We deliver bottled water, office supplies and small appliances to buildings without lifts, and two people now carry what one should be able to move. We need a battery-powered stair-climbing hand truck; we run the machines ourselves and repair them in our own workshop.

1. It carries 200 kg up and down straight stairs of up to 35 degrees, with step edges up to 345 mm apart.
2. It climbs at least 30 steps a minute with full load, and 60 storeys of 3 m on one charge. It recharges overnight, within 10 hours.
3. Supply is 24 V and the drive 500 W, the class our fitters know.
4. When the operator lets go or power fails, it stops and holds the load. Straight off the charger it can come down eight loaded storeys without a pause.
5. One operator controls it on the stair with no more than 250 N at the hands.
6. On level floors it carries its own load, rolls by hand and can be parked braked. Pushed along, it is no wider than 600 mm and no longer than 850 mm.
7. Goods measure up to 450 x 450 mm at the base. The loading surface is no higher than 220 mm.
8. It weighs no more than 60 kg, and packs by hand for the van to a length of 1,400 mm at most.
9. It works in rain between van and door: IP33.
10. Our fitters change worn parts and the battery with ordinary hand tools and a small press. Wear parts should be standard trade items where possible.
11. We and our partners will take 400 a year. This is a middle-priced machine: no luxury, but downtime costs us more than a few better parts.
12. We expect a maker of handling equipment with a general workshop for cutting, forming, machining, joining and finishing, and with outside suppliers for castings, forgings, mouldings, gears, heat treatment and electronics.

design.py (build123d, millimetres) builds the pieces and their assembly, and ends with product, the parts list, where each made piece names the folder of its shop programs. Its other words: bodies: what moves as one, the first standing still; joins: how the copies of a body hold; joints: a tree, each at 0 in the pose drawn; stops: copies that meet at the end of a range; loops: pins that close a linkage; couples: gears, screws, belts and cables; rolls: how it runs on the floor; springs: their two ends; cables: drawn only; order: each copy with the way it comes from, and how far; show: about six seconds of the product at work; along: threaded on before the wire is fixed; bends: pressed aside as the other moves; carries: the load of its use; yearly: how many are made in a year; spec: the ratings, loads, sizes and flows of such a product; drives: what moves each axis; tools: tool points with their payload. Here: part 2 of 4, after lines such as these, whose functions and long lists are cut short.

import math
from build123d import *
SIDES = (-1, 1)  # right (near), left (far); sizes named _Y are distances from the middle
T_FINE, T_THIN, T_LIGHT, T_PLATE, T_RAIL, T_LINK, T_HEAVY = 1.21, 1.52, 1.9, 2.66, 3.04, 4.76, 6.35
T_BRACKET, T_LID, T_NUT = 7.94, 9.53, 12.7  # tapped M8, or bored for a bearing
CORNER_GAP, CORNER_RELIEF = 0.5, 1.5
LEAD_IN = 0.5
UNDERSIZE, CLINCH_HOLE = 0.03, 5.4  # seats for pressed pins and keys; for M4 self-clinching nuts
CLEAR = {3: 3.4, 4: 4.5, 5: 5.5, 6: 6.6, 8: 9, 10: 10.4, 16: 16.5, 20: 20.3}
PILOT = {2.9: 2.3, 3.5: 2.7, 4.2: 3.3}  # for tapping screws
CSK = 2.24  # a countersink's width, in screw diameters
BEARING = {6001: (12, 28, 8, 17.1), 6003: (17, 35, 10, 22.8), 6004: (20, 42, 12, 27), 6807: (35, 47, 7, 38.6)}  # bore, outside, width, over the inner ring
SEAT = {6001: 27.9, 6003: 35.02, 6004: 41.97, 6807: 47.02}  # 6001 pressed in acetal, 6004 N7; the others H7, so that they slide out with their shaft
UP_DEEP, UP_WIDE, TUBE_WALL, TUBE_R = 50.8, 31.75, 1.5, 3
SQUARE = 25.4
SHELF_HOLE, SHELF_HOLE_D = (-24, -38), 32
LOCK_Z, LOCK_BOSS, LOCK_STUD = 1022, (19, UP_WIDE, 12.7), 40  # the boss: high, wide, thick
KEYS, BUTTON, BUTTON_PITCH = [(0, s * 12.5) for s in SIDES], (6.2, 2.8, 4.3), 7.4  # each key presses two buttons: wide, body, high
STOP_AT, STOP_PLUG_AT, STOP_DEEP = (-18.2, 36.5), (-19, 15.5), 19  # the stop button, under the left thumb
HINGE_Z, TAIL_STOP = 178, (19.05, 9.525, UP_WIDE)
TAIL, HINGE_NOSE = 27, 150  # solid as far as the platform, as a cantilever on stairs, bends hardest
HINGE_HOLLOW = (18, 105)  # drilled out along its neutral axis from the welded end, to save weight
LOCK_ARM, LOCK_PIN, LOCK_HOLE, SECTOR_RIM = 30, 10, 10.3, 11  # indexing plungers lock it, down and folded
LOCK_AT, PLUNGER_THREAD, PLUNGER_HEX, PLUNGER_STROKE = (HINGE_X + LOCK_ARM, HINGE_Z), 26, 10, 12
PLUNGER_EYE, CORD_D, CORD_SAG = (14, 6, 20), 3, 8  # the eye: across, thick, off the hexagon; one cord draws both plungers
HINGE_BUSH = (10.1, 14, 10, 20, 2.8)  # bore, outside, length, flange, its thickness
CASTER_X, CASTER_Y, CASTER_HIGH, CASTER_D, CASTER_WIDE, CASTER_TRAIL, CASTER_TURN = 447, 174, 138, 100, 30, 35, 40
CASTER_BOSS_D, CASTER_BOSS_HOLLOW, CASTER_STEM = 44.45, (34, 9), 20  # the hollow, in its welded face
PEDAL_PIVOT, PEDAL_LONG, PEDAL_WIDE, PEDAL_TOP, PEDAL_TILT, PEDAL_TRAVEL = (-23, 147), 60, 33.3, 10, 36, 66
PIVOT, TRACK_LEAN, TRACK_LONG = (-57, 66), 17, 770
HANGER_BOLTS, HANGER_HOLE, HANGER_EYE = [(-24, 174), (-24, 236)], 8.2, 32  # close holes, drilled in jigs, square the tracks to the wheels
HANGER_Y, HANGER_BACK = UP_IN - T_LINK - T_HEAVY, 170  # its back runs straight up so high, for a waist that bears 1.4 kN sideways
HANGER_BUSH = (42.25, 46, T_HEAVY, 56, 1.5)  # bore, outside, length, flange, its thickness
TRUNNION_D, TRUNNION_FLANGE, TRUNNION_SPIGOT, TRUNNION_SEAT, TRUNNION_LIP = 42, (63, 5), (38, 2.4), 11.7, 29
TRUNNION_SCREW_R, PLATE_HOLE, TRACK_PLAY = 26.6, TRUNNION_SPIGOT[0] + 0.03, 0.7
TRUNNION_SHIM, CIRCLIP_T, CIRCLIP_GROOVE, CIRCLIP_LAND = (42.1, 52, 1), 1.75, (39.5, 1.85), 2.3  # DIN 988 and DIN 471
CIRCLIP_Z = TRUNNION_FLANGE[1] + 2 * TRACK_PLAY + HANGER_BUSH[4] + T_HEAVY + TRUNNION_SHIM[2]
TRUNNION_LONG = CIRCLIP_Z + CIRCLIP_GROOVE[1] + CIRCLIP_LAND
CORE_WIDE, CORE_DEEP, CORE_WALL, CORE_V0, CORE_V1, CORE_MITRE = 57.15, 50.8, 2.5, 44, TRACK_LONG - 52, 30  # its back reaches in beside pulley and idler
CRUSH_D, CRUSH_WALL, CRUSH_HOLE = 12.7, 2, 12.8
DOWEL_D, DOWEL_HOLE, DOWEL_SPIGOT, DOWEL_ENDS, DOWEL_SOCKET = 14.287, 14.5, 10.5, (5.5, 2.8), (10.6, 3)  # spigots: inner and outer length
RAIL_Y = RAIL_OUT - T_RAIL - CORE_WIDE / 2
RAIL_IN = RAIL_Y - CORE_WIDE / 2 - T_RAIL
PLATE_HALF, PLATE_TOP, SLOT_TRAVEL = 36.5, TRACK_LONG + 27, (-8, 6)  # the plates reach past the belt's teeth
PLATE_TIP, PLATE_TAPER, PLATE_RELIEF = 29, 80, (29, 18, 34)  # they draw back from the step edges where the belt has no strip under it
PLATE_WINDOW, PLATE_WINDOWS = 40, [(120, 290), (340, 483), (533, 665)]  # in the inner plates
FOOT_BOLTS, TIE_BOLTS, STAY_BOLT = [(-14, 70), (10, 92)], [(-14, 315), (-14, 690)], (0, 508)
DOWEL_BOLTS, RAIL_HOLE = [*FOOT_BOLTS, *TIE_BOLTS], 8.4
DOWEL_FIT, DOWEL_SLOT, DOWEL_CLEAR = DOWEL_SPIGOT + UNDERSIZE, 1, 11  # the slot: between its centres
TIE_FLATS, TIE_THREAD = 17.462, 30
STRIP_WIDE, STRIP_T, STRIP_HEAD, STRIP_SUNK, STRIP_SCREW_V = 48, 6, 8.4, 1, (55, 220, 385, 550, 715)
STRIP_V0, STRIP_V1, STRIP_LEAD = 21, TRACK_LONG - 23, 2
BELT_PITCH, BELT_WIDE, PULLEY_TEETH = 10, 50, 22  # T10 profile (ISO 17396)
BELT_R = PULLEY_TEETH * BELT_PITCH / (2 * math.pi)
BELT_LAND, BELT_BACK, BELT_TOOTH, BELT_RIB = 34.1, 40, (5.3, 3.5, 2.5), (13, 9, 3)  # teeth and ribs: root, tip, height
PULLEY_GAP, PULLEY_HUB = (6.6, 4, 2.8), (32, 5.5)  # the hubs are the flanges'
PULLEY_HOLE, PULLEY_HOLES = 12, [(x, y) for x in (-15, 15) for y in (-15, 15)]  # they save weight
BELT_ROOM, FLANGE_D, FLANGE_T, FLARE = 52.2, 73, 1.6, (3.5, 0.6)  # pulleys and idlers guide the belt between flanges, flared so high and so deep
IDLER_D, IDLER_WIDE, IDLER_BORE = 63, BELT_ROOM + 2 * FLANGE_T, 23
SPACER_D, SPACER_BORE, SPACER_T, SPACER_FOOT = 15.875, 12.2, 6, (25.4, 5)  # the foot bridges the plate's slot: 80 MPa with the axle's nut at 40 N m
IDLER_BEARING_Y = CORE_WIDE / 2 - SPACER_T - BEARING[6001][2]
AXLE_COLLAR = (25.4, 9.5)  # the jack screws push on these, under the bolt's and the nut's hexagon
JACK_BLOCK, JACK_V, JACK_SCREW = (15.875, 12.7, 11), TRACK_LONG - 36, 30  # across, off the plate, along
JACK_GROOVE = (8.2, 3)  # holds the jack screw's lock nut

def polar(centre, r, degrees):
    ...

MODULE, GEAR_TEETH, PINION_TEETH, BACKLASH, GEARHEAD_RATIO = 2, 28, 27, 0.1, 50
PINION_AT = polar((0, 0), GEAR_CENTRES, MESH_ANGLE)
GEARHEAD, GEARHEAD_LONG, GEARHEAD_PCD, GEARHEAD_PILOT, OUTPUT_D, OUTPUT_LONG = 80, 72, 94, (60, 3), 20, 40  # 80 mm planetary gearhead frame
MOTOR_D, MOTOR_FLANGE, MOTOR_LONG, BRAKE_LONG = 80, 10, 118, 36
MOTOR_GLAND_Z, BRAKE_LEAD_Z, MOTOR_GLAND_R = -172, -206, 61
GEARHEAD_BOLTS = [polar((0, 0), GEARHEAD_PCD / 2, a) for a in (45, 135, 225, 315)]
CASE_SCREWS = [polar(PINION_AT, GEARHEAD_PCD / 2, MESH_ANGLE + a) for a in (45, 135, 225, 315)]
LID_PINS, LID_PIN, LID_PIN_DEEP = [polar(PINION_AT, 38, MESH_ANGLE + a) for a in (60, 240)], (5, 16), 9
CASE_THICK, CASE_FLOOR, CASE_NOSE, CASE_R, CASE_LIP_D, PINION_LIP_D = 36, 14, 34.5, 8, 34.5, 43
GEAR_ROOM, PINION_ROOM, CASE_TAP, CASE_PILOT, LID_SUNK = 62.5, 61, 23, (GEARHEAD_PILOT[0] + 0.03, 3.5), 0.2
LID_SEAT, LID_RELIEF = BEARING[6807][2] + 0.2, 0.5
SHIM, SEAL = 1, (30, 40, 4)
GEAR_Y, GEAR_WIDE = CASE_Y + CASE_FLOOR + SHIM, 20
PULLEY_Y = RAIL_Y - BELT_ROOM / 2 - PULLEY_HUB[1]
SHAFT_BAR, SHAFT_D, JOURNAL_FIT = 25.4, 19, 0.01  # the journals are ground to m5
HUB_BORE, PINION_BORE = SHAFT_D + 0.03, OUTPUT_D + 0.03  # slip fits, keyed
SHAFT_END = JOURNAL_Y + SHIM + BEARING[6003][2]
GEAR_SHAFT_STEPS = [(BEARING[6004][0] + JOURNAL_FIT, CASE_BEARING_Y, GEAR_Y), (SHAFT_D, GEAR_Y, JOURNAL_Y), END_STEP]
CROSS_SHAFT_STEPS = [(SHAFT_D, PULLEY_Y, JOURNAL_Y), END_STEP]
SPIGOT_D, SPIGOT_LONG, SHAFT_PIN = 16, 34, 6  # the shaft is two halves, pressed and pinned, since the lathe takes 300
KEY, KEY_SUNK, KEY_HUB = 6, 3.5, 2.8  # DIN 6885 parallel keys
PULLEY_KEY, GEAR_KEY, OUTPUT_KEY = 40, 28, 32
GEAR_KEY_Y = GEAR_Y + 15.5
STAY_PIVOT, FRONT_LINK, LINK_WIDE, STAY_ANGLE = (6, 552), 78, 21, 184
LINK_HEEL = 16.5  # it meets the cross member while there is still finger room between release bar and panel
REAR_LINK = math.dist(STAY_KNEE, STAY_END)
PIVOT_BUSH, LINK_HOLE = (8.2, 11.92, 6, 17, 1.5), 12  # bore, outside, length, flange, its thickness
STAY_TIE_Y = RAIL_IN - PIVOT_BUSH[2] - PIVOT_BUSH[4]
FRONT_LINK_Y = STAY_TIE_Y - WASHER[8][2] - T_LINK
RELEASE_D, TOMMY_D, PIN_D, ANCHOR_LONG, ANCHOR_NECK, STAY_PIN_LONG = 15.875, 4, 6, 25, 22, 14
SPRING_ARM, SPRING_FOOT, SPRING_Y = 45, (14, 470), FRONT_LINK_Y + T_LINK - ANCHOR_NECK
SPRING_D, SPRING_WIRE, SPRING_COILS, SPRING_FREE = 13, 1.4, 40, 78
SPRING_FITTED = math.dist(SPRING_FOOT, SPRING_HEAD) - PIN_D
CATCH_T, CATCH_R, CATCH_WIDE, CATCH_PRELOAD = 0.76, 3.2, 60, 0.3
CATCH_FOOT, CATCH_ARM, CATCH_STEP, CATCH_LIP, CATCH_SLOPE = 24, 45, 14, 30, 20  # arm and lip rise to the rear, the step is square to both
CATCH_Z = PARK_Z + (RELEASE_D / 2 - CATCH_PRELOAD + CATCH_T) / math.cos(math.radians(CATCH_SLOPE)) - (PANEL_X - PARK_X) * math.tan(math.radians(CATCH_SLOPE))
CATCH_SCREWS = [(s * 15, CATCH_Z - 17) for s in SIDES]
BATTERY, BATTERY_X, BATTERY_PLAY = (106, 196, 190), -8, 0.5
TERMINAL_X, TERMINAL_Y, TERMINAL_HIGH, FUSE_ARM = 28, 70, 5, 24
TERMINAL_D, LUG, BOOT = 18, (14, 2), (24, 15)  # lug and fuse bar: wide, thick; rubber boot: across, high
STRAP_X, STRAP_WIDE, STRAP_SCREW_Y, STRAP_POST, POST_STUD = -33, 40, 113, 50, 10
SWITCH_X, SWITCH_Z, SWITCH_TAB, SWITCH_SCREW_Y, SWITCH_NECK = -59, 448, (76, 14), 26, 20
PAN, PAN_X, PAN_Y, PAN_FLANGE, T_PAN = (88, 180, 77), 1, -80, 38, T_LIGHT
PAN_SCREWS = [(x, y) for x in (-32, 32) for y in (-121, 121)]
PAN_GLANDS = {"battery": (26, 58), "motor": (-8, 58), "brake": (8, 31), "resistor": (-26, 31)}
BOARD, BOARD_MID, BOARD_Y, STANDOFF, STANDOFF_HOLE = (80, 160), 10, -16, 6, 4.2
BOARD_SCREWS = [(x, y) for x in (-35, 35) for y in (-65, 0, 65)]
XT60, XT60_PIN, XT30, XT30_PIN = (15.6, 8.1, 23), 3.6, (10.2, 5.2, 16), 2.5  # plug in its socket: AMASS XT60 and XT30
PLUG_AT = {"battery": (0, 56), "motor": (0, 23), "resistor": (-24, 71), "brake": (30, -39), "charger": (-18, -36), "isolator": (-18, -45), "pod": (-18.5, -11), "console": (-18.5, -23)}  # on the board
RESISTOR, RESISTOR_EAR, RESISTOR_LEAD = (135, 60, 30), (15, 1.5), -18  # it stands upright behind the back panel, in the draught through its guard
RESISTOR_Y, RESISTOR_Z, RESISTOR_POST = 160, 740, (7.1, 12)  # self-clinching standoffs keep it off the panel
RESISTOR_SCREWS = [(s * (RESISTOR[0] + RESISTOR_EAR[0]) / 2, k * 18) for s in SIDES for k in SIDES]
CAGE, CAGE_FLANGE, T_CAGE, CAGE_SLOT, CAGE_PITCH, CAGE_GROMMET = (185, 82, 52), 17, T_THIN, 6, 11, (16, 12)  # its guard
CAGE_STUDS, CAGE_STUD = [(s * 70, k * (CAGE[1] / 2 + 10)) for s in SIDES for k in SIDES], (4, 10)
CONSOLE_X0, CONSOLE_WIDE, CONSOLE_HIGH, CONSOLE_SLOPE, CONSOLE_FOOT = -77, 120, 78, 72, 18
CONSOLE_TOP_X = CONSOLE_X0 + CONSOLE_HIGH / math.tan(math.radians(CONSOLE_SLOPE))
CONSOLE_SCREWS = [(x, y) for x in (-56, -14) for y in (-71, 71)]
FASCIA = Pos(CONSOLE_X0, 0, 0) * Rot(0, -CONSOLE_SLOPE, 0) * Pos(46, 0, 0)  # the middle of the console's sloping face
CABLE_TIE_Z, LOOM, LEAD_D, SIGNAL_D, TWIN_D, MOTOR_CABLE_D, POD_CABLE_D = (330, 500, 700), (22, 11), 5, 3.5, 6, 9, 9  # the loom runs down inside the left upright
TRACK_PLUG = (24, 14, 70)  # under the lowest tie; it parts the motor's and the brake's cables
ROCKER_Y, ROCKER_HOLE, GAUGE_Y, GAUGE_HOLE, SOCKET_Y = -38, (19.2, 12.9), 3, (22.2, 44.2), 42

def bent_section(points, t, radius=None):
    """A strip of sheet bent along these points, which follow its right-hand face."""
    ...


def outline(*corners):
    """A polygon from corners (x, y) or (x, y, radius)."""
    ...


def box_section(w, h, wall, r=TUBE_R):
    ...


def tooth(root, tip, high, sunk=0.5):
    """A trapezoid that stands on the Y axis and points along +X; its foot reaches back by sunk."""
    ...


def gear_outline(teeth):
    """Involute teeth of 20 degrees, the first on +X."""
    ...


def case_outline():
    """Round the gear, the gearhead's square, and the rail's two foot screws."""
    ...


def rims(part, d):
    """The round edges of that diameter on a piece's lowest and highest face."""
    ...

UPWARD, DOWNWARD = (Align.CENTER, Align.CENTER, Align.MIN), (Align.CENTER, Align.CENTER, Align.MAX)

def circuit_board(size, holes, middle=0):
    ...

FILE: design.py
def make_hinge_end():
    """Solid end of the hoop; its tail bears up against the tail stop. The origin is on the hinge."""
    with BuildPart() as end:
        with Locations((-TAIL, 0, 0)):
            Box(TAIL + HINGE_NOSE, SQUARE, SQUARE, align=(Align.MIN, Align.CENTER, Align.CENTER))
        with Locations(Plane.XZ):
            Hole(HINGE_BUSH[1] / 2)
        with Locations(Plane.XZ * Pos(LOCK_ARM, 0)):
            Hole(LOCK_HOLE / 2)
        with Locations(Plane.YZ.offset(HINGE_NOSE)):
            Hole(HINGE_HOLLOW[0] / 2, HINGE_HOLLOW[1])
    return end.part


def make_lock_sector():
    """Under a hinge end, flush with its inner face: the plunger rides over both from one hole to the other. The origin is on the hinge"""
    with BuildPart() as sector:
        with BuildSketch():
            Circle(LOCK_ARM + SECTOR_RIM)
            with Locations((-SECTOR_RIM, -SQUARE / 2)):
                Rectangle(2 * LOCK_ARM, 2 * LOCK_ARM, align=(Align.MIN, Align.MAX), mode=Mode.INTERSECT)
            fillet(vertices().sort_by(Axis.Y)[0], 5)
            with Locations((0, -LOCK_ARM)):
                Circle(LOCK_HOLE / 2, mode=Mode.SUBTRACT)
        extrude(amount=T_HEAVY)
    return sector.part


CASTER_BOSS_HIGH = HINGE_Z - SQUARE / 2 - CASTER_HIGH


def make_caster_boss():
    with BuildPart() as boss:
        Cylinder(CASTER_BOSS_D / 2, CASTER_BOSS_HIGH, align=UPWARD)
        Hole(12 / 2)
        chamfer(boss.edges().group_by(Axis.Z)[-1].sort_by(SortBy.RADIUS)[-1], 1)
        Cylinder(CASTER_BOSS_HOLLOW[0] / 2, CASTER_BOSS_HOLLOW[1], align=UPWARD, mode=Mode.SUBTRACT)
    return boss.part


def flanged_bush(bore, outside, long, flange, thick):
    """The origin is under the flange; the sleeve points to +Z."""
    with BuildPart() as bush:
        Cylinder(flange / 2, thick, align=DOWNWARD)
        Cylinder(outside / 2, long, align=UPWARD)
        Hole(bore / 2)
        chamfer(rims(bush, outside) + rims(bush, bore), 0.4)
    return bush.part


def make_hinge_bush():
    bore, outside, *rest = HINGE_BUSH
    return flanged_bush(bore, outside + 0.05, *rest)


def make_hinge_sleeve():
    bore, outside, long, *_ = HINGE_BUSH
    with BuildPart() as sleeve:
        Cylinder((outside + 0.05) / 2, long, align=UPWARD)
        Hole(bore / 2)
        chamfer(rims(sleeve, outside + 0.05)[-1:] + rims(sleeve, bore), 0.4)
    return sleeve.part


# ---------------------------------------------------------------- track


def make_hanger():
    (x, z0), (_, z1) = HANGER_BOLTS
    back, front, low, waist = PIVOT[0] - HANGER_EYE, PIVOT[0] + HANGER_EYE, PIVOT[1] - HANGER_EYE, PEDAL_PIVOT[0] - 10
    with BuildPart() as hanger:
        with BuildSketch():
            add(outline((back, low, HANGER_EYE - 1), (front, low, HANGER_EYE - 1), (front, PIVOT[1] + 20, 30), (waist, PIVOT[1] + 60, 30), (waist, z0 - 17, 6), (x + 14, z0 - 12, 8), (x + 14, z1 + 14, 10), (x - 14, z1 + 14, 10), (back, HANGER_BACK, 60)))
            with Locations(PIVOT):
                Circle(HANGER_BUSH[1] / 2, mode=Mode.SUBTRACT)
            with Locations(*HANGER_BOLTS):
                Circle(HANGER_HOLE / 2, mode=Mode.SUBTRACT)
        extrude(amount=T_HEAVY)
    return hanger.part


def make_hanger_bush():
    bore, outside, *rest = HANGER_BUSH
    return flanged_bush(bore, outside + 0.08, *rest)


TRUNNION_SCREWS = [polar((0, 0), TRUNNION_SCREW_R, a) for a in (45, 135, 225, 315)]


def make_trunnion():
    """Holds the drive shaft's bearing inside, and is the track's pivot outside. The origin is on the side plate."""
    with BuildPart() as trunnion:
        Cylinder(TRUNNION_SPIGOT[0] / 2, TRUNNION_SPIGOT[1], align=DOWNWARD)
        Cylinder(TRUNNION_FLANGE[0] / 2, TRUNNION_FLANGE[1], align=UPWARD)
        Cylinder(TRUNNION_D / 2, TRUNNION_LONG, align=UPWARD)
        with Locations((0, 0, TRUNNION_SEAT)):
            Cylinder(SEAT[6003] / 2, 2 * TRUNNION_LONG, align=DOWNWARD, mode=Mode.SUBTRACT)
        Hole(TRUNNION_LIP / 2)
        with BuildSketch(Plane.XY.offset(CIRCLIP_Z)):
            Circle(TRUNNION_D)
            Circle(CIRCLIP_GROOVE[0] / 2, mode=Mode.SUBTRACT)
        extrude(amount=CIRCLIP_GROOVE[1], mode=Mode.SUBTRACT)
        chamfer(rims(trunnion, TRUNNION_D) + rims(trunnion, TRUNNION_SPIGOT[0]) + rims(trunnion, SEAT[6003]), 0.4)
        with Locations(*TRUNNION_SCREWS):
            Hole(4 / 2)
    return trunnion.part


def side_plate():
    half, (drawn_back, v0, v1) = PLATE_HALF, PLATE_RELIEF
    with BuildPart() as plate:
        with BuildSketch() as blank:
            Circle(half)
            add(outline((0, 0), (half, 0), (half, PLATE_TOP - PLATE_TAPER, 200), (PLATE_TIP, PLATE_TOP, 30), (-PLATE_TIP, PLATE_TOP, 30), (-half, PLATE_TOP - PLATE_TAPER, 200), (-half, v1, 12), (-drawn_back, v0)))
            fillet(blank.vertices().sort_by_distance((-drawn_back, v0, 0))[0], 4)
            Circle(PLATE_HOLE / 2, mode=Mode.SUBTRACT)
            with Locations((0, TRACK_LONG + sum(SLOT_TRAVEL) / 2)):
                SlotCenterToCenter(SLOT_TRAVEL[1] - SLOT_TRAVEL[0], 12.4, rotation=90, mode=Mode.SUBTRACT)
            with Locations(STAY_BOLT):
                Circle(RAIL_HOLE / 2, mode=Mode.SUBTRACT)
        extrude(amount=T_RAIL)
    return plate.part


def make_inner_plate():
    with BuildPart() as plate:
        add(side_plate())
        with BuildSketch():
            with Locations(*DOWEL_BOLTS):
                Circle((DOWEL_SPIGOT - UNDERSIZE) / 2)
            for v0, v1 in PLATE_WINDOWS:
                with Locations((0, (v0 + v1) / 2)):
                    SlotOverall(v1 - v0, PLATE_WINDOW, rotation=90)
        extrude(amount=T_RAIL, mode=Mode.SUBTRACT)
    return plate.part


def outer_plate(face):
    """Slips over the dowel sleeves, and is countersunk for the trunnion's screws in the face that looks at the pulley."""
    lowest, *between, highest = DOWEL_BOLTS
    with BuildPart() as plate:
        add(side_plate())
        with BuildSketch():
            with Locations(lowest):
                Circle(DOWEL_FIT / 2)
            with Locations(*between):
                Circle(DOWEL_CLEAR / 2)
            with Locations(highest):
                SlotCenterToCenter(DOWEL_SLOT, DOWEL_FIT, rotation=90)
        extrude(amount=T_RAIL, mode=Mode.SUBTRACT)
        with Locations(*[face * Pos(at) for at in TRUNNION_SCREWS]):
            CounterSinkHole(CLEAR[4] / 2, CSK * 4 / 2, T_RAIL, 90)
    return plate.part


def make_right_plate():
    return outer_plate(Rot(180, 0, 0))


def make_left_plate():
    return outer_plate(Pos(0, 0, T_RAIL))


def dowel_socket():
    """The drilled mouth of a tapped hole, which takes a dowel sleeve's spigot. It goes down from z = 0."""
    r, deep = DOWEL_SOCKET[0] / 2, DOWEL_SOCKET[1]
    return revolved((0, 0), (r, 0), (r, -deep), (0, -deep - r * math.tan(math.radians(20))))


def make_nut_plate():
    """Takes the left rail's two foot screws, where the motor leaves no room for a spanner"""
    with BuildPart() as plate:
        with BuildSketch():
            SlotCenterPoint([(a + b) / 2 for a, b in zip(*FOOT_BOLTS)], FOOT_BOLTS[0], 24)
            with Locations(*FOOT_BOLTS):
                Circle(8 / 2, mode=Mode.SUBTRACT)
        extrude(amount=T_NUT)
        with Locations(*[Pos(at) * Rot(180, 0, 0) for at in FOOT_BOLTS]):
            add(dowel_socket(), mode=Mode.SUBTRACT)
    return plate.part


def make_jack_block():
    """The jack screw passes through it, and runs in a lock nut that lies in its groove."""
    with BuildPart() as block:
        Box(*JACK_BLOCK, align=UPWARD)
        Hole(CLEAR[5] / 2)
        with Locations((0, 0, JACK_BLOCK[2])):
            Box(JACK_GROOVE[0], JACK_BLOCK[1], JACK_GROOVE[1], align=DOWNWARD, mode=Mode.SUBTRACT)
    return block.part


def make_rail_core():
    rise = CORE_DEEP * math.tan(math.radians(CORE_MITRE))
    with BuildPart() as core:
        extrude(box_section(CORE_DEEP, CORE_WIDE, CORE_WALL), TRACK_LONG)
        mitred = outline((-CORE_DEEP, CORE_V0 - rise), (CORE_DEEP, CORE_V0 + rise), (CORE_DEEP, CORE_V1 - rise), (-CORE_DEEP, CORE_V1 + rise))
        extrude(Plane.XZ * mitred, CORE_WIDE, both=True, mode=Mode.INTERSECT)
        with Locations(*[Plane.XZ * Pos(at) for at in DOWEL_BOLTS]):
            Hole(DOWEL_HOLE / 2)
        with Locations(Plane.XZ * Pos(STAY_BOLT)):
            Hole(RAIL_HOLE / 2)
        with BuildSketch(Plane.XZ):
            with Locations(STAY_BOLT):
                Circle(CRUSH_HOLE / 2)
        extrude(amount=-CORE_WIDE, mode=Mode.SUBTRACT)
        with BuildSketch(Plane.YZ):
            with Locations(*[(0, v) for v in STRIP_SCREW_V]):
                Circle(PILOT[4.2] / 2)
        extrude(amount=-CORE_DEEP, mode=Mode.SUBTRACT)
    return core.part


def make_dowel_sleeve():
    """Pressed in the inner plate, it locates a tie or the gear case inside, and core and outer plate outside. The origin is on its inner shoulder"""
    with BuildPart() as sleeve:
        Cylinder(DOWEL_D / 2, CORE_WIDE, align=UPWARD)
        with Locations((0, 0, -DOWEL_ENDS[0])):
            Cylinder(DOWEL_SPIGOT / 2, CORE_WIDE + sum(DOWEL_ENDS), align=UPWARD)
        chamfer(rims(sleeve, DOWEL_SPIGOT), 0.4)
        Hole(RAIL_HOLE / 2)
    return sleeve.part


def make_crush_sleeve():
    """Goes in through one wall of the rail core and stands on the other, so that a rail screw clamps solid metal"""
    return ring(CRUSH_D - 2 * CRUSH_WALL, CRUSH_D, CORE_WIDE - CORE_WALL)


def make_slide_strip():
    """Backs the belt where it lies on the step edges; its tips reach in beside pulley and idler, and lead the teeth on"""
    tip = STRIP_T - STRIP_LEAD
    side = outline((STRIP_V0 + tip, 0), (STRIP_V1 - tip, 0), (STRIP_V1, tip), (STRIP_V1 - STRIP_LEAD, STRIP_T), (STRIP_V0 + STRIP_LEAD, STRIP_T), (STRIP_V0, tip))
    with BuildPart() as strip:
        extrude(Plane.XZ * side, STRIP_WIDE / 2, both=True)
        with Locations(*[(v, 0, STRIP_T) for v in STRIP_SCREW_V]):
            CounterSinkHole(CLEAR[4] / 2, STRIP_HEAD / 2 + STRIP_SUNK, STRIP_T, 90)
    return strip.part


def tie_bar(section, half, socket=False):
    """A bar tapped M8 at both ends."""
    with BuildPart() as bar:
        extrude(section, half, both=True)
        with Locations(Pos(0, 0, half), Pos(0, 0, -half) * Rot(180, 0, 0)):
            Hole(8 / 2, TIE_THREAD)
            Hole((8 - 1.2) / 2, TIE_THREAD + 4)
            if socket:
                add(dowel_socket(), mode=Mode.SUBTRACT)
    return bar.part


def make_track_tie():
    return tie_bar(RegularPolygon(TIE_FLATS / 2, 6, major_radius=False), RAIL_IN, socket=True)


def make_stay_tie():
    return tie_bar(RegularPolygon(TIE_FLATS / 2, 6, major_radius=False), STAY_TIE_Y)


def make_release_bar():
    """A pin in its cross hole holds it while the knee screws are tightened."""
    blank = tie_bar(Circle(RELEASE_D / 2), FRONT_LINK_Y)
    with BuildPart() as bar:
        add(blank)
        chamfer(rims(bar, RELEASE_D), LEAD_IN)
        with Locations(Plane.YZ):
            Hole(TOMMY_D / 2)
    return bar.part


def flared_flange():
    """A belt's flange, whose face toward the belt is on z = 0."""
    r = FLANGE_D / 2
    return revolved((0, 0), (r - FLARE[0], 0), (r, FLARE[1]), (r, FLANGE_T), (0, FLANGE_T))


def make_idler():
    seat, flange = SEAT[6001], flared_flange()
    with BuildPart() as idler:
        Cylinder(IDLER_D / 2, BELT_ROOM)
        with Locations(Pos(0, 0, BELT_ROOM / 2), Pos(0, 0, -BELT_ROOM / 2) * Rot(180, 0, 0)):
            add(flange)
            with Locations((0, 0, FLANGE_T)):
                CounterBoreHole(IDLER_BORE / 2, seat / 2, IDLER_WIDE / 2 - IDLER_BEARING_Y, IDLER_WIDE / 2)
        chamfer(rims(idler, seat), LEAD_IN)
    return idler.part


def make_idler_sleeve():
    return ring(SPACER_BORE, SPACER_D, 2 * IDLER_BEARING_Y)


def make_idler_spacer():
    """Its foot stands on the side plate, and its nose on the bearing's inner ring."""
    with BuildPart() as spacer:
        Cylinder(SPACER_FOOT[0] / 2, SPACER_FOOT[1], align=UPWARD)
        Cylinder(SPACER_D / 2, SPACER_T, align=UPWARD)
        Hole(SPACER_BORE / 2)
    return spacer.part


def make_axle_collar():
    return ring(SPACER_BORE, *AXLE_COLLAR)


def pulley_outline():
    with BuildSketch() as teeth:
        Circle(BELT_LAND - 0.02)
        with PolarLocations(BELT_LAND, PULLEY_TEETH):
            add(tooth(*PULLEY_GAP), rotation=180, mode=Mode.SUBTRACT)
    return teeth.sketch


def bored(blank, d, wide, deep):
    """A hub's bore, chamfered at both mouths, with its keyway on +X."""
    with BuildPart() as hub:
        add(blank)
        Hole(d / 2)
        chamfer(rims(hub, d), LEAD_IN)
        Box(d / 2 + deep, wide, 4 * BELT_WIDE, align=(Align.MIN, Align.CENTER, Align.CENTER), mode=Mode.SUBTRACT)
    return hub.part


def make_drive_pulley():
    with BuildPart() as blank:
        extrude(pulley_outline(), BELT_ROOM)
        with Locations(*PULLEY_HOLES):
            Hole(PULLEY_HOLE / 2)
    return bored(blank.part, HUB_BORE, KEY, KEY_HUB)


def make_pulley_flange():
    """Stands on the shaft beside the pulley, where its hub is a spacer"""
    disc = flared_flange()
    with BuildPart() as flange:
        add(disc)
        Cylinder(PULLEY_HUB[0] / 2, PULLEY_HUB[1], align=UPWARD)
        Hole(HUB_BORE / 2)
        chamfer(rims(flange, HUB_BORE), LEAD_IN)
    return flange.part


def make_drive_gear():
    with BuildPart() as blank:
        extrude(gear_outline(GEAR_TEETH), GEAR_WIDE)
        Cylinder(SEAL[0] / 2, PULLEY_Y - GEAR_Y, align=UPWARD)  # the lid's seal runs on this hub
        chamfer(rims(blank, SEAL[0]), 1)
    return bored(blank.part, HUB_BORE, KEY, KEY_HUB)


def make_pinion():
    """Runs in a bearing on each side of its teeth, so that the gearhead's shaft brings only torque. The origin is beside the teeth."""
    bore, _, wide, shoulder = BEARING[6807]
    with BuildPart() as blank:
        extrude(gear_outline(PINION_TEETH), GEAR_WIDE)
        with Locations((0, 0, GEAR_WIDE / 2)):
            Cylinder(shoulder / 2, GEAR_WIDE + 2 * SHIM)
            Cylinder((bore + JOURNAL_FIT) / 2, GEAR_WIDE + 2 * (SHIM + wide))
        chamfer(rims(blank, bore + JOURNAL_FIT), LEAD_IN)
    return bored(blank.part, PINION_BORE, KEY, KEY_HUB)


KEYWAYS = [(RAIL_Y, PULLEY_KEY), (GEAR_KEY_Y, GEAR_KEY)]  # middle, length


def half_shaft(steps, keyways):
    """From the truck's middle outward along +Z."""
    corners = []
    for (d, z0, z1), (onward, *_) in zip(steps, [*steps[1:], (0,)]):
        drop = (d - onward) / 2  # a low step is all lead-in
        corners += [(d / 2, z0), *([(d / 2, z1 - drop)] if drop < 0.6 else [(d / 2, z1 - 0.4), (d / 2 - 0.4, z1)])]
    with BuildPart() as half:
        add(revolved((0, 0), (SHAFT_BAR / 2, 0), (SHAFT_BAR / 2, steps[0][1]), *corners, (0, SHAFT_END)))
        with BuildSketch(Plane.YZ.offset(SHAFT_D / 2 - KEY_SUNK)):
            for middle, long in keyways:
                with Locations((0, middle)):
                    SlotOverall(long, KEY - UNDERSIZE, rotation=90)
        extrude(amount=KEY, mode=Mode.SUBTRACT)
    return half.part


def make_gear_shaft():
    with BuildPart() as shaft:
        add(half_shaft(GEAR_SHAFT_STEPS, KEYWAYS))
        Cylinder(SPIGOT_D / 2 + 0.02, SPIGOT_LONG - 1, align=DOWNWARD)
        chamfer(shaft.edges().group_by(Axis.Z)[0], 0.8)
        with Locations(Plane.YZ * Pos(0, -SPIGOT_LONG / 2)):
            Hole((SHAFT_PIN - UNDERSIZE) / 2)
    return shaft.part


def make_cross_shaft():
    with BuildPart() as shaft:
        add(half_shaft(CROSS_SHAFT_STEPS, KEYWAYS[:1]))
        Cylinder(SPIGOT_D / 2, SPIGOT_LONG, align=UPWARD, mode=Mode.SUBTRACT)
        chamfer(rims(shaft, SPIGOT_D), LEAD_IN)
        with Locations(Plane.YZ * Pos(0, SPIGOT_LONG / 2)):
            Hole((SHAFT_PIN - UNDERSIZE) / 2)
    return shaft.part


def make_gear_case():
    """The origin is on the drive shaft, in the face that takes the gearhead."""
    with BuildPart() as case:
        extrude(case_outline(), CASE_THICK, dir=(0, 0, 1))
        with BuildSketch(Plane.XY.offset(CASE_FLOOR)):
            Circle(GEAR_ROOM / 2)
            with Locations(PINION_AT):
                Circle(PINION_ROOM / 2)
        extrude(amount=CASE_THICK, mode=Mode.SUBTRACT)
        for at, number, lip in (((0, 0), 6004, CASE_LIP_D), (PINION_AT, 6807, PINION_LIP_D)):
            with Locations((*at, CASE_FLOOR)):
                CounterBoreHole(lip / 2, SEAT[number] / 2, BEARING[number][2], CASE_FLOOR)
            chamfer(case.edges().filter_by(GeomType.CIRCLE).filter_by(lambda e: abs(2 * e.radius - SEAT[number]) < 0.01).sort_by(Axis.Z)[-1], LEAD_IN)
        with Locations(PINION_AT):
            Cylinder(CASE_PILOT[0] / 2, CASE_PILOT[1], align=UPWARD, mode=Mode.SUBTRACT)
        chamfer(rims(case, CASE_PILOT[0]), LEAD_IN)
        with Locations(*CASE_SCREWS):
            Hole(6 / 2)
        with Locations(*[(u, v, CASE_THICK) for u, v in FOOT_BOLTS]):
            Hole(8 / 2, CASE_TAP)
            Hole((8 - 1.2) / 2, CASE_TAP + 4)
        with Locations(*[(u, v, CASE_THICK) for u, v in LID_PINS]):
            Hole((LID_PIN[0] - UNDERSIZE) / 2, LID_PIN_DEEP)
            Hole((LID_PIN[0] - 0.2) / 2, LID_PIN_DEEP + 2)
    return case.part


def make_case_lid():
    """Pinned to the case, and to the rail by the two dowel sleeves at its foot."""
    with BuildPart() as lid:
        extrude(case_outline(), T_LID, dir=(0, 0, 1))
        Hole(SEAL[1] / 2)
        with Locations(PINION_AT):
            Cylinder(SEAT[6807] / 2, LID_SEAT, align=UPWARD, mode=Mode.SUBTRACT)
            Cylinder(PINION_LIP_D / 2, LID_SEAT + LID_RELIEF, align=UPWARD, mode=Mode.SUBTRACT)
        chamfer([rims(lid, d)[0] for d in (SEAL[1], SEAT[6807])], LEAD_IN)
        for places, d in ((FOOT_BOLTS, DOWEL_SPIGOT), (LID_PINS, LID_PIN[0])):
            with Locations(*places):
                Hole((d + UNDERSIZE) / 2)
        with Locations(*[(u, v, T_LID) for u, v in CASE_SCREWS]):
            CounterSinkHole(CLEAR[6] / 2, CSK * 6 / 2 + LID_SUNK, T_LID, 90)
    return lid.part


# ---------------------------------------------------------------- stays


def link(long, holes, heel=None):
    with BuildPart() as bar:
        with BuildSketch():
            with Locations((long / 2, 0)):
                SlotCenterToCenter(long, LINK_WIDE)
            if heel:
                add(outline((0, 0), (0, -LINK_WIDE / 2), (9, -heel, 5), (20, -heel, 5), (32, -LINK_WIDE / 2), (32, 0)))
            for x, d in holes:
                with Locations((x, 0)):
                    Circle(d / 2, mode=Mode.SUBTRACT)
        extrude(amount=T_LINK)
    return bar.part


def make_front_link():
    return link(FRONT_LINK, [(0, LINK_HOLE), (SPRING_ARM, PIN_D), (FRONT_LINK, 8.2)], LINK_HEEL)


def make_rear_link():
    return link(REAR_LINK, [(0, LINK_HOLE), (REAR_LINK, LINK_HOLE)])


def make_pivot_bush():
    return flanged_bush(*PIVOT_BUSH)

def make_stay_catch():
    """The release bar lifts its lip, and its step drops behind the bar; a thumb under the lip frees it. The origin is on the back panel, at its heel"""
    crown = polar((0, 0), CATCH_ARM, 180 - CATCH_SLOPE)
    nose = polar(crown, CATCH_STEP, 270 - CATCH_SLOPE)
    tip = polar(nose, CATCH_LIP, 180 - CATCH_SLOPE)
    with BuildPart() as catch:
        extrude(Plane.XZ * bent_section([(0, -CATCH_FOOT), (0, 0), crown, nose, tip], CATCH_T, CATCH_R), CATCH_WIDE / 2, both=True)
        with Locations(*[Plane.YZ * Pos(y, z - CATCH_Z) for y, z in CATCH_SCREWS]):
            Hole(CLEAR[4] / 2, CATCH_T)
    return catch.part


def make_stay_spring():
    with BuildPart() as spring:
        Cylinder(SPRING_D / 2, SPRING_FITTED, align=UPWARD)
        Hole(SPRING_D / 2 - SPRING_WIRE)
    return spring.part


# ---------------------------------------------------------------- electrics


def folded_pan(size, flange, t):
    """Four walls, of which the two on Y have a flange. The origin is under the middle of its floor."""
    x, y, top = size[0] / 2, size[1] / 2, size[2]
    short, wing = 2 * t + CORNER_RELIEF, t + CORNER_GAP
    with BuildPart() as pan:
        hat = [(-y - flange, top - t), (-y, top - t), (-y, 0), (y, 0), (y, top - t), (y + flange, top - t)]
        extrude(Plane.YZ * bent_section(hat, t), x - short, both=True)
        extrude(Plane.XZ * bent_section([(-x, top), (-x, 0), (x, 0), (x, top)], t), y - short, both=True)
        with Locations(*[(0, s * (y - t / 2), short) for s in SIDES]):
            Box(2 * (x - wing), t, top - 2 * short, align=UPWARD)
        with Locations(*[(s * (x - t / 2), 0, short) for s in SIDES]):
            Box(t, 2 * (y - CORNER_GAP), top - short, align=UPWARD)
    return pan.part


def make_controller_pan():
    """Hangs under the shelf, which is its lid."""
    y, top, t = PAN[1] / 2, PAN[2], T_PAN
    with BuildPart() as pan:
        add(folded_pan(PAN, PAN_FLANGE, t))
        with Locations(*[(px, py, top) for px, py in PAN_SCREWS]):
            Hole(CLEAR[4] / 2, t)
        with Locations(*[(px, py + BOARD_Y, t) for px, py in BOARD_SCREWS]):
            Hole(STANDOFF_HOLE / 2, t)
        with BuildSketch(Plane.XZ.offset(-y)):
            with Locations(*PAN_GLANDS.values()):
                Circle(CLEAR[20] / 2)
        extrude(amount=t, mode=Mode.SUBTRACT)
    return pan.part


LEAD_HIGH = CAGE[2] + T_THIN - RESISTOR_POST[1] - RESISTOR[2] / 2  # over the guard's floor


def make_resistor_guard():
    """Keeps hands off the braking resistor; air rises through its slots. Its X points down"""
    (long, wide, high), t = CAGE, T_CAGE
    with BuildPart() as guard:
        add(folded_pan(CAGE, CAGE_FLANGE, t))
        with Locations(*[(x, y, high) for x, y in CAGE_STUDS]):
            Hole(CLEAR[4] / 2, t)
        with BuildSketch():
            with GridLocations(CAGE_PITCH, 0, 15, 1):
                SlotOverall(wide - 24, CAGE_SLOT, rotation=90)
        extrude(amount=t, mode=Mode.SUBTRACT)
        with BuildSketch(Plane.YZ.offset(long / 2 - t)):
            with Locations((0, LEAD_HIGH)), GridLocations(CAGE_PITCH, 0, 6, 1):
                SlotOverall(RESISTOR[2], CAGE_SLOT, rotation=90)
        with BuildSketch(Plane.YZ.offset(-long / 2)):
            with Locations((1.5 * CAGE_PITCH, LEAD_HIGH)), GridLocations(CAGE_PITCH, 0, 3, 1):
                SlotOverall(RESISTOR[2], CAGE_SLOT, rotation=90)
            with Locations((RESISTOR_LEAD, LEAD_HIGH)):
                Circle(CAGE_GROMMET[0] / 2)
        extrude(amount=t, mode=Mode.SUBTRACT)
    return guard.part


def make_controller_board():
    with BuildPart() as board:
        add(circuit_board(BOARD, BOARD_SCREWS, BOARD_MID))
        with Locations(*[(PLUG_AT[name][0] + s * XT60_PIN, PLUG_AT[name][1]) for name in ("battery", "motor") for s in SIDES]):
            Hole(4.5 / 2)
        with Locations(*[(PLUG_AT["resistor"][0] + s * XT30_PIN, PLUG_AT["resistor"][1]) for s in SIDES]):
            Hole(2.7 / 2)
    return board.part


def make_console():
    """Hood on the shelf, with the switch, gauge and charging socket in its sloping face. The origin is on the shelf."""
    y, top, t = CONSOLE_WIDE / 2, CONSOLE_HIGH, T_THIN
    short, wing = 2 * t + CORNER_RELIEF, t + CORNER_GAP
    lean = 1 / math.tan(math.radians(CONSOLE_SLOPE))
    slope_x = lambda z: CONSOLE_X0 + z * lean + wing * math.hypot(1, lean)
    with BuildPart() as console:
        hat = [(y + CONSOLE_FOOT, t), (y, t), (y, top), (-y, top), (-y, t), (-y - CONSOLE_FOOT, t)]
        extrude(Plane.YZ.offset(-short) * bent_section(hat, t), -CONSOLE_X0, dir=(-1, 0, 0))
        side = outline((-short, -1), (-short, top + 1), (CONSOLE_TOP_X + short, top + 1), (CONSOLE_TOP_X + short, top - short), (slope_x(top - short), top - short), (slope_x(short), short), (slope_x(short), -1))
        extrude(Plane.XZ * side, 2 * y, both=True, mode=Mode.INTERSECT)
        extrude(Plane.XZ * bent_section([(0, 0.5), (0, top), (CONSOLE_TOP_X, top), (CONSOLE_X0 + lean, 1)], t), y - short, both=True)
        with Locations((-t / 2, 0, 0.5)):
            Box(t, 2 * (y - CORNER_GAP), top - short - 0.5, align=UPWARD)
        with BuildSketch(Plane(FASCIA)):
            with Locations((-7, 0)):
                Rectangle(72, 2 * (y - CORNER_GAP))
        extrude(amount=-t)
        with BuildSketch(Plane(FASCIA)):
            for at, hole in ((ROCKER_Y, ROCKER_HOLE), (GAUGE_Y, GAUGE_HOLE)):
                with Locations((0, at)):
                    Rectangle(*hole)
            with Locations((0, SOCKET_Y)):
                Circle(8.2 / 2)
        extrude(amount=-t, mode=Mode.SUBTRACT)
        with Locations((*SHELF_HOLE, top)):
            Hole(CLEAR[20] / 2, t)
        with Locations(*[(px, py, t) for px, py in CONSOLE_SCREWS]):
            Hole(CLEAR[4] / 2, t)
    return console.part


# ---------------------------------------------------------------- bought units


def belt_face(r, shape, step, way):
    """One face of the belt at radius r round the pulleys, with a tooth (root, tip, height) every step pitches, standing out (way 1) or in."""
    arc, (root, tip, high) = math.pi * BELT_R, shape

    def spot(along, out):
        half, run = divmod(along + arc / 2, arc + TRACK_LONG)
        x, y = polar((0, max(run - arc, 0)), r + way * out, 180 + math.degrees(min(run, arc) / BELT_R))
        return (-x, TRACK_LONG - y) if half % 2 else (x, y)

    pitch, edges = step * BELT_PITCH, []
    for middle in (k * pitch for k in range(round(2 * (arc + TRACK_LONG) / pitch))):
        corners = [spot(middle - root / 2, 0), spot(middle - tip / 2, high), spot(middle + tip / 2, high), spot(middle + root / 2, 0)]
        land = [corners[-1], spot(middle + pitch / 2, 0), spot(middle + pitch - root / 2, 0)]
        edges += [Edge.make_line(p, q) for p, q in zip(corners, corners[1:])]
        edges.append(Edge.make_line(land[0], land[2]) if abs(land[0][0] - land[2][0]) < 1e-6 else Edge.make_three_point_arc(*land))
    return Wire(edges)


def make_belt():
    """Endless T10 belt with ribs on its back. The origin is on the drive shaft, and it runs up +Y."""
    with BuildPart() as belt:
        extrude(Face(belt_face(BELT_BACK, BELT_RIB, 2, 1), [belt_face(BELT_LAND, BELT_TOOTH, 1, -1)]).moved(Pos(0, 0, -BELT_WIDE / 2)), BELT_WIDE, dir=(0, 0, 1), clean=False)
    return belt.part


def revolved(*corners):
    """A solid turned about Z from corners (r, z) or (r, z, radius)."""
    with BuildPart() as solid:
        revolve(Plane.XZ * outline(*corners), Axis.Z)
    return solid.part


def make_tyre(d, hub_d, wide):
    return revolved((hub_d / 2, -wide / 2), (d / 2, -wide / 2, 8), (d / 2, wide / 2, 8), (hub_d / 2, wide / 2))


def make_hub(hub_d, wide, long):
    r, w = hub_d / 2, wide / 2
    half = [(7.6, long / 2), (17, long / 2), (19, w - 6, 1), (r - 7, w - 6, 1), (r - 5, w), (r, w)]
    return revolved(*half, *[(c[0], -c[1], *c[2:]) for c in reversed(half)])


def ring(bore, outside, long):
    with BuildPart() as part:
        Cylinder(outside / 2, long, align=UPWARD)
        Hole(bore / 2)
    return part.part


def make_caster_head():
    """Stem and upper race. The origin is on the face that seats."""
    with BuildPart() as head:
        Cylinder(12 / 2, CASTER_STEM, align=UPWARD)
        with BuildSketch():
            RegularPolygon(22 / 2, 6, major_radius=False)
        extrude(amount=-5)
        add(revolved((0, -5), (26, -5, 3), (31, -11), (8, -11), (8, -19.2), (18, -19.2), (18, -22), (0, -22)))
    return head.part


def make_caster_fork():
    axle = (-CASTER_TRAIL, CASTER_D / 2 - CASTER_HIGH)
    with BuildPart() as fork:
        extrude(Plane.XZ * outline((31, -16), (31, -30, 10), (axle[0] + 6, axle[1] - 11, 10), (axle[0] - 12, axle[1] - 11, 10), (axle[0] - 10, -48, 30), (-31, -16)), 21.5, both=True)
        with Locations((0, 0, -19)):
            Box(140, 38, 100, align=DOWNWARD, mode=Mode.SUBTRACT)
        add(revolved((8.1, -11.1), (33, -11.1, 3), (33, -24), (30.5, -24), (30.5, -19), (8.1, -19)))
        with Locations((0, 0, -11.1)):
            Hole(8.1, 10)
        with Locations(Plane.XZ * Pos(axle)):
            Cylinder(7.5, 38)
            with Locations((0, 0, 21.5), (0, 0, -27)):
                add(hexagon(13, 5.5))
    return fork.part


def make_gearhead():
    """The origin is in the middle of its mounting face."""
    with BuildPart() as case:
        with BuildSketch():
            RectangleRounded(GEARHEAD, GEARHEAD, CASE_R)
            with Locations(*GEARHEAD_BOLTS):
                Circle(CLEAR[6] / 2, mode=Mode.SUBTRACT)
        extrude(amount=-GEARHEAD_LONG)
        with Locations((0, 0, -24)):
            Cylinder(34, GEARHEAD_LONG, align=DOWNWARD, mode=Mode.SUBTRACT)
        Cylinder(GEARHEAD_PILOT[0] / 2, GEARHEAD_PILOT[1], align=UPWARD)
        Hole(25.1 / 2)
    return case.part


def make_gearhead_input():
    return revolved((0, -50.2), (6, -50.2), (6, -56), (10, -56), (10, 2 - GEARHEAD_LONG), (6, 2 - GEARHEAD_LONG), (6, 14 - GEARHEAD_LONG), (0, 14 - GEARHEAD_LONG))


def make_gearhead_output():
    """Planet carrier and keyed shaft."""
    r, pilot = OUTPUT_D / 2, GEARHEAD_PILOT[1]
    with BuildPart() as output:
        add(revolved((0, -50), (30, -50), (30, -24.1), (12.5, -24.1), (12.5, pilot), (r, pilot), (r, OUTPUT_LONG - 0.5), (r - 0.5, OUTPUT_LONG), (0, OUTPUT_LONG)))
        with BuildSketch(Plane.YZ.offset(r - KEY_SUNK)):
            with Locations((0, OUTPUT_LONG - 2 - OUTPUT_KEY / 2)):
                SlotOverall(OUTPUT_KEY, KEY, rotation=90)
        extrude(amount=KEY)
    return output.part


MOTOR_Z0, MOTOR_Z1 = -GEARHEAD_LONG, -GEARHEAD_LONG - MOTOR_LONG


def make_motor_stator():
    """Can, magnets and end shields, with two brush caps and the lead's gland."""
    r = MOTOR_D / 2
    with BuildPart() as stator:
        with BuildSketch(Plane.XY.offset(MOTOR_Z0)):
            RectangleRounded(GEARHEAD, GEARHEAD, CASE_R)
            with Locations(*GEARHEAD_BOLTS):
                Circle(CLEAR[6] / 2, mode=Mode.SUBTRACT)
        extrude(amount=-MOTOR_FLANGE)
        with Locations((0, 0, MOTOR_Z0)):
            Cylinder(r, MOTOR_LONG, align=DOWNWARD)
        with Locations(Plane.YZ * Pos(0, MOTOR_GLAND_Z)):
            Cylinder(9, MOTOR_GLAND_R, align=UPWARD)
            with Locations((0, 0, r + 3)):
                add(hexagon(20, 5))
        with Locations(Plane.XZ * Pos(0, MOTOR_GLAND_Z)):
            Cylinder(9, MOTOR_D + 6)
        add(revolved((0, MOTOR_Z0), (6.05, MOTOR_Z0), (6.05, MOTOR_Z0 - 10), (37, MOTOR_Z0 - 10), (37, MOTOR_Z0 - 20), (28, MOTOR_Z0 - 20), (28, MOTOR_Z0 - 82),
                     (37, MOTOR_Z0 - 82), (37, MOTOR_Z1 + 8), (6.05, MOTOR_Z1 + 8), (6.05, MOTOR_Z1), (0, MOTOR_Z1)), mode=Mode.SUBTRACT)
    return stator.part


def make_motor_rotor():
    """Shaft, armature, commutator and the brake's disc."""
    return revolved((0, MOTOR_Z0 + 13), (5.5, MOTOR_Z0 + 13), (6, MOTOR_Z0 + 12.5), (6, MOTOR_Z0 - 10.1), (22, MOTOR_Z0 - 10.1, 4), (22, MOTOR_Z0 - 21), (27.4, MOTOR_Z0 - 21), (27.4, MOTOR_Z0 - 81), (22, MOTOR_Z0 - 81),
                    (22, MOTOR_Z0 - 91, 4), (14, MOTOR_Z0 - 91), (14, MOTOR_Z1 + 8.1), (6, MOTOR_Z1 + 8.1), (6, MOTOR_Z1 - 0.2), (30, MOTOR_Z1 - 0.2), (30, MOTOR_Z1 - 6), (0, MOTOR_Z1 - 6))


def make_motor_brake():
    """Coil, pressure plate and cap."""
    r, end = MOTOR_D / 2, MOTOR_Z1 - BRAKE_LONG
    with BuildPart() as brake:
        add(revolved((0, end), (r, end, 5), (r, MOTOR_Z1), (31, MOTOR_Z1), (31, MOTOR_Z1 - 6.2), (12, MOTOR_Z1 - 6.2), (12, end + 3), (0, end + 3)))
        with Locations(Plane.YZ.offset(r - 2) * Pos(0, BRAKE_LEAD_Z)):
            Cylinder(6, 8, align=UPWARD)
    return brake.part


def make_battery():
    with BuildPart() as battery:
        Box(*BATTERY, align=UPWARD)
        fillet(battery.edges(), 4)
        with Locations(*[(TERMINAL_X - BATTERY_X, s * TERMINAL_Y, BATTERY[2] + TERMINAL_HIGH) for s in SIDES]):
            Cylinder(TERMINAL_D / 2, TERMINAL_HIGH, align=DOWNWARD)
            Hole(6 / 2, 14)
    return battery.part


def make_strap_post():
    with BuildPart() as post:
        add(hexagon(8, STRAP_POST))
        Cylinder(5 / 2, POST_STUD, align=DOWNWARD)
        with Locations((0, 0, STRAP_POST)):
            Hole(5 / 2, 12)
    return post.part


def make_fuse():
    """Cube fuse under its red boot, on a bar that bolts to the battery's plus."""
    with BuildPart() as fuse:
        with Locations((-FUSE_ARM, 0)):
            Box(22, 24, 22, align=UPWARD)
        fillet(fuse.edges().group_by(Axis.Z)[-1] + fuse.edges().filter_by(Axis.Z), 5)
        with BuildSketch():
            SlotCenterPoint((-FUSE_ARM / 2, 0), (0, 0), LUG[0])
        extrude(amount=LUG[1])
        Hole(CLEAR[6] / 2)
    return fuse.part


def make_terminal_boot():
    """Grips a terminal bolt's head and covers it, down to the battery's lid; bar or lead leave toward -X. The origin is under the head"""
    foot = -LUG[1] - TERMINAL_HIGH
    with BuildPart() as boot:
        add(revolved((TERMINAL_D / 2 + 0.2, foot), (BOOT[0] / 2, foot), (BOOT[0] / 2, foot + BOOT[1], 4), (0, foot + BOOT[1]), (0, 0.5), (TERMINAL_D / 2 + 0.2, 0.5)))
        add(hexagon(9.7, 4), mode=Mode.SUBTRACT)
        with Locations((-LUG[0] / 2, 0, 2)):
            Box(BOOT[0], LUG[0] + 0.4, BOOT[1], align=(Align.MAX, Align.CENTER, Align.MAX), mode=Mode.SUBTRACT)
        with Locations((0, 0, 0.5)):
            Box(BOOT[0], LUG[0] + 0.4, BOOT[1], align=(Align.MAX, Align.CENTER, Align.MAX), mode=Mode.SUBTRACT)
    return boot.part


SWITCH_STUD_Y, SWITCH_STUD_X = 9, SWITCH_X + 52


def make_isolator():
    """The origin is on the outer face of the tab that carries it."""
    with BuildPart() as switch:
        with BuildSketch(Plane.XY.offset(-T_LIGHT)):
            SlotCenterToCenter(2 * SWITCH_SCREW_Y, 16, rotation=90)
            with Locations(*[(0, s * SWITCH_SCREW_Y) for s in SIDES]):
                Circle(4 / 2, mode=Mode.SUBTRACT)
        extrude(amount=-7)
        add(revolved((0, -38), (18, -38, 3), (18, -T_LIGHT), (SWITCH_NECK / 2, -T_LIGHT), (SWITCH_NECK / 2, 8, 1), (0, 8)))
        with Locations((0, 0, 8)):
            Hole(10.1 / 2, 22)
        with Locations((0, 0, -14)):
            Cylinder(7, 3.2, align=UPWARD, mode=Mode.SUBTRACT)
        with Locations(*[(0, s * SWITCH_STUD_Y, -38) for s in SIDES]):
            Cylinder(3, SWITCH_STUD_X - SWITCH_X - 38, align=DOWNWARD)
            with Locations((0, 0, -8)):
                add(hexagon(10, 8))
    return switch.part


def make_isolator_cover():
    """Rubber cap over the isolator's studs, notched for their leads"""
    stud, floor = SWITCH_X - SWITCH_STUD_X + 3, SWITCH_X - SWITCH_STUD_X - 2
    with BuildPart() as cover:
        add(revolved((0, floor - 2), (20, floor - 2, 4), (20, -27), (17.5, -27), (17.5, floor, 2), (0, floor)))
        with BuildSketch(Plane.XZ):
            SlotCenterPoint((0, -27), (0, stud), LEAD_D + 3)
        extrude(amount=20, both=True, mode=Mode.SUBTRACT)
    return cover.part


def make_isolator_key():
    with BuildPart() as key:
        extrude(Plane.XZ * outline((-15, 10, 3), (15, 10, 3), (15, 28, 8), (-15, 28, 8)), 4, both=True)
        with Locations((0, 0, -13.9)):
            Cylinder(5, 30, align=UPWARD)
            Cylinder(6.9, 3, align=UPWARD)
    return key.part


def make_clamp_lever():
    with BuildPart() as lever:
        add(revolved((0, -LOCK_STUD), (3.3, -LOCK_STUD), (4, 0.7 - LOCK_STUD), (4, 0), (7, 0), (12, 18, 25), (8, 40, 3), (0, 40)))
        for out, up, wide, thick in ((0, 28, 15, 14), (30, 40, 12, 8), (64, 54, 13, 5)):
            with BuildSketch(Plane.YZ.offset(out)):
                with Locations((0, up)):
                    RectangleRounded(wide, thick, 2)
        loft()
    return lever.part


def make_plunger_body():
    """The origin is under its hexagon."""
    with BuildPart() as body:
        add(hexagon(19, PLUNGER_HEX))
        Cylinder(16 / 2, PLUNGER_THREAD, align=DOWNWARD)
        Hole(6.1 / 2)
        with Locations((0, 0, 2)):
            Cylinder(LOCK_PIN / 2 + 0.03, 2 * PLUNGER_THREAD, align=DOWNWARD, mode=Mode.SUBTRACT)
    return body.part


def make_plunger_knob():
    """Pin and eye, as the spring inside holds them."""
    r, tip, shoulder, top, (wide, thick, out) = LOCK_PIN / 2, -PLUNGER_THREAD - PLUNGER_STROKE, 2 - PLUNGER_STROKE, PLUNGER_HEX, PLUNGER_EYE
    with BuildPart() as knob:
        add(revolved((0, tip), (r - 1, tip), (r, tip + 1), (r, shoulder), (3, shoulder), (3, top), (9, top), (9, top + 8, 3), (0, top + 8)))
        with BuildSketch(Plane.XZ):
            with Locations((0, top + (out + wide / 2) / 2)):
                SlotOverall(out + wide / 2, wide, rotation=90)
            with Locations((0, top + out)):
                Circle(wide / 4, mode=Mode.SUBTRACT)
        extrude(amount=thick / 2, both=True)
    return knob.part


def make_resistor():
    """The origin is in the middle of the face that lies on its posts."""
    (long, wide, high), (ear, thick) = RESISTOR, RESISTOR_EAR
    with BuildPart() as resistor:
        Box(*RESISTOR, align=DOWNWARD)
        fillet(resistor.edges().filter_by(Axis.X).group_by(Axis.Z)[0], 3)
        Box(long + 2 * ear, wide - 10, thick, align=DOWNWARD)
        with Locations(*RESISTOR_SCREWS):
            Hole(CLEAR[4] / 2)
    return resistor.part


def make_tube_plug():
    with BuildPart() as plug:
        with BuildSketch():
            RectangleRounded(SQUARE, SQUARE, TUBE_R)
        extrude(amount=3)
        extrude(box_section(SQUARE - 2 * TUBE_WALL, SQUARE - 2 * TUBE_WALL, 1.4, TUBE_R - TUBE_WALL), -12)
    return plug.part


def make_button():
    wide, body, high = BUTTON
    with BuildPart() as button:
        Box(wide, wide, body, align=UPWARD)
        Cylinder(wide / 4, high, align=UPWARD)
    return button.part


def make_stop_button():
    """The origin is under its sealing flange."""
    return revolved((0, -STOP_DEEP), (5.2, -STOP_DEEP), (5.2, -8), (6, -8), (6, 0), (7.5, 0), (7.5, 2), (5, 2), (5, 7), (9, 7), (9, 13, 4), (0, 13))


def panel_unit(hole, bezel, deep):
    """A snap-in switch or gauge: bezel above z = 0, body and two terminals below."""
    with BuildPart() as unit:
        Box(*bezel, 2, align=UPWARD)
        Box(hole[0] - 0.2, hole[1] - 0.2, deep, align=DOWNWARD)
        with Locations(*[(s * 3.5, 0, -deep) for s in SIDES]):
            Box(0.8, 4.8, 6.1, align=DOWNWARD)
    return unit.part


def make_rocker():
    with BuildPart() as rocker:
        add(panel_unit(ROCKER_HOLE, (21, 15), 11))
        extrude(Plane.XZ * outline((-8.3, 2), (8.3, 2), (8.3, 5.1), (-8.3, 3.1)), 5, both=True)
    return rocker.part


def make_plug(long, wide, high):
    """A keyed plug in its socket, which stands on z = 0."""
    x, y, key = long / 2, wide / 2, wide / 3
    with BuildPart() as plug:
        extrude(outline((-x, -y + key), (key - x, -y), (x, -y), (x, y), (key - x, y), (-x, y - key)), 0.65 * high)
        with Locations((0.3, 0)):
            Box(long - 2, wide - 2, high, align=UPWARD)
    return plug.part


def make_cable_tie():
    """Round an upright and the loom on its inner face. The origin is on the upright's back inner edge."""
    with BuildPart() as tie:
        with BuildSketch():
            for t, mode in ((1.2, Mode.ADD), (0, Mode.SUBTRACT)):
                add(outline((-t, -LOOM[1] - t, 4 + t), (LOOM[0], -LOOM[1] - t, 4 + t), (UP_DEEP + t, -t, 2 + t), (UP_DEEP + t, UP_WIDE + t, TUBE_R + t), (-t, UP_WIDE + t, TUBE_R + t)), mode=mode)
        extrude(amount=2.4, both=True)
        with Locations((LOOM[0] / 2, -LOOM[1] - 3.5)):
            Box(7, 5, 8)
    return tie.part


def make_track_plug():
    """A plug in its socket, with a waist for the tie. The origin is on the upright's back inner edge."""
    with BuildPart() as plug:
        with BuildSketch():
            RectangleRounded(*LOOM, 4, align=(Align.MIN, Align.MAX))
        extrude(amount=6, both=True)
        for s in SIDES:
            with BuildSketch(Plane.XY.offset(6 * s)):
                RectangleRounded(*TRACK_PLUG[:2], 4, align=(Align.MIN, Align.MAX))
            extrude(amount=s * (TRACK_PLUG[2] / 2 - 6))
    return plug.part


def make_gland():
    """Split, so that it closes round a lead whose plug has gone through the hole; drawn in one piece"""
    with BuildPart() as gland:
        add(revolved((0, -8), (10, -8), (10, 0), (9.6, 0), (9.6, 6), (12, 6), (12, 25, 4), (0, 25)))
        add(hexagon(24, 4))
        Hole(12 / 2)
    return gland.part


def make_grommet(hole, sheet, bore, tail=2):
    r = hole / 2
    return revolved((bore / 2, 2), (r + 1.5, 2, 0.8), (r + 1.5, 0), (r, 0), (r, -sheet), (r + 1.5, -sheet), (r + 1.5, -sheet - 1.5), (r - 1, -sheet - tail), (bore / 2, -sheet - tail))


# ---------------------------------------------------------------- standard parts


def hexagon(flats, high):
    with BuildPart() as prism:
        with BuildSketch():
            RegularPolygon(flats / 2, 6, major_radius=False)
        extrude(amount=high)
    return prism.part


def socket_screw(d, long, head, key):
    """head: its corners (r, z), from the shank outward and up."""
    top = head[-1][1]
    with BuildPart() as screw:
        add(revolved((0, -long), (d / 2 - 0.5, -long), (d / 2, 0.5 - long), *head, (0, top)))
        with Locations((0, 0, top - d / 2.5)):
            add(hexagon(key, d), mode=Mode.SUBTRACT)
    return screw.part


def button_screw(d, long):
    wide, high, key = {4: (7.6, 2.2, 2.5), 5: (9.5, 2.75, 3), 6: (10.5, 3.3, 4), 8: (14, 4.4, 5), 10: (17.5, 5.5, 6)}[d]
    return socket_screw(d, long, [(d / 2, 0), (wide / 2, 0), (wide / 2, 0.15 * high), (0.38 * wide, 0.7 * high, d / 2), (0.24 * wide, high)], key)


def cap_screw(d, long):
    wide, key = {3: (5.5, 2.5), 5: (8.5, 4), 6: (10, 5)}[d]
    return socket_screw(d, long, [(d / 2, 0), (wide / 2, 0), (wide / 2, d, 0.4), (wide / 2 - 0.8, d)], key)


def countersunk_screw(d, long):
    return socket_screw(d, long, [(d / 2, (1 - CSK) * d / 2), (CSK * d / 2, 0)], {4: 2.5, 6: 4}[d])


def tapping_screw(d, long, sunk=False):
    head = [(d / 2, -d / 2), (d, 0), (0, 0)] if sunk else [(d / 2, 0), (0.95 * d, 0), (0.95 * d, 0.83 * d, 0.4 * d), (0, 0.83 * d)]
    with BuildPart() as screw:
        add(revolved((0, -long), (0.1 * d, -long), (d / 2, 0.8 * d - long), *head))
        with Locations((0, 0, head[-1][1] - 0.38 * d)):
            for turn in (0, 90):
                Box(d, d / 5, d, rotation=(0, 0, turn), align=UPWARD, mode=Mode.SUBTRACT)
    return screw.part


def hex_bolt(d, long):
    with BuildPart() as bolt:
        add(hexagon(*{6: (10, 4), 12: (18, 7.5)}[d]))
        add(revolved((0, -long), (d / 2 - 0.6, -long), (d / 2, 0.6 - long), (d / 2, 0), (0, 0)))
    return bolt.part


def nut(d, flats, high, collar=0):
    with BuildPart() as part:
        add(hexagon(flats, high))
        if collar:
            Cylinder(0.46 * flats, high + collar, align=UPWARD)
        Hole(d / 2)
    return part.part


def lock_nut(d):
    return nut(d, *{4: (7, 3.2, 1.8), 5: (8, 4.7, 1.5), 6: (10, 5.2, 1.8), 8: (13, 6.8, 2.4), 10: (16, 8.4, 3), 12: (18, 10.8, 3.6)}[d])


def clinch_nut():
    return revolved((2, -0.9), (CLINCH_HOLE / 2, -0.9), (CLINCH_HOLE / 2, 0), (3.95, 0), (3.95, 2), (2, 2))


def dowel(d, long):
    return revolved((0, 0), (0.4 * d, 0), (d / 2, 0.1 * d), (d / 2, long - 0.1 * d), (0.4 * d, long), (0, long))


def anchor_pin():
    r, neck = PIN_D / 2, ANCHOR_NECK
    return revolved((0, 0), (r - 0.5, 0), (r, 0.5), (r, neck - 1), (r - 1, neck - 1), (r - 1, neck + 1), (r, neck + 1), (r, ANCHOR_LONG, 0.4), (0, ANCHOR_LONG))


def make_circlip():
    r = CIRCLIP_GROOVE[0] / 2
    with BuildPart() as clip:
        with BuildSketch():
            with Locations((0, -1)):
                Circle(r + 3.5)
            with Locations((0, r + 1.5)):
                RectangleRounded(19, 9, 2)
            Circle(r, mode=Mode.SUBTRACT)
            Rectangle(6, 2 * r, align=(Align.CENTER, Align.MIN), mode=Mode.SUBTRACT)
            with Locations(*[(s * 6.2, r + 2.8) for s in SIDES]):
                Circle(2.5 / 2, mode=Mode.SUBTRACT)
        extrude(amount=CIRCLIP_T)
    return clip.part
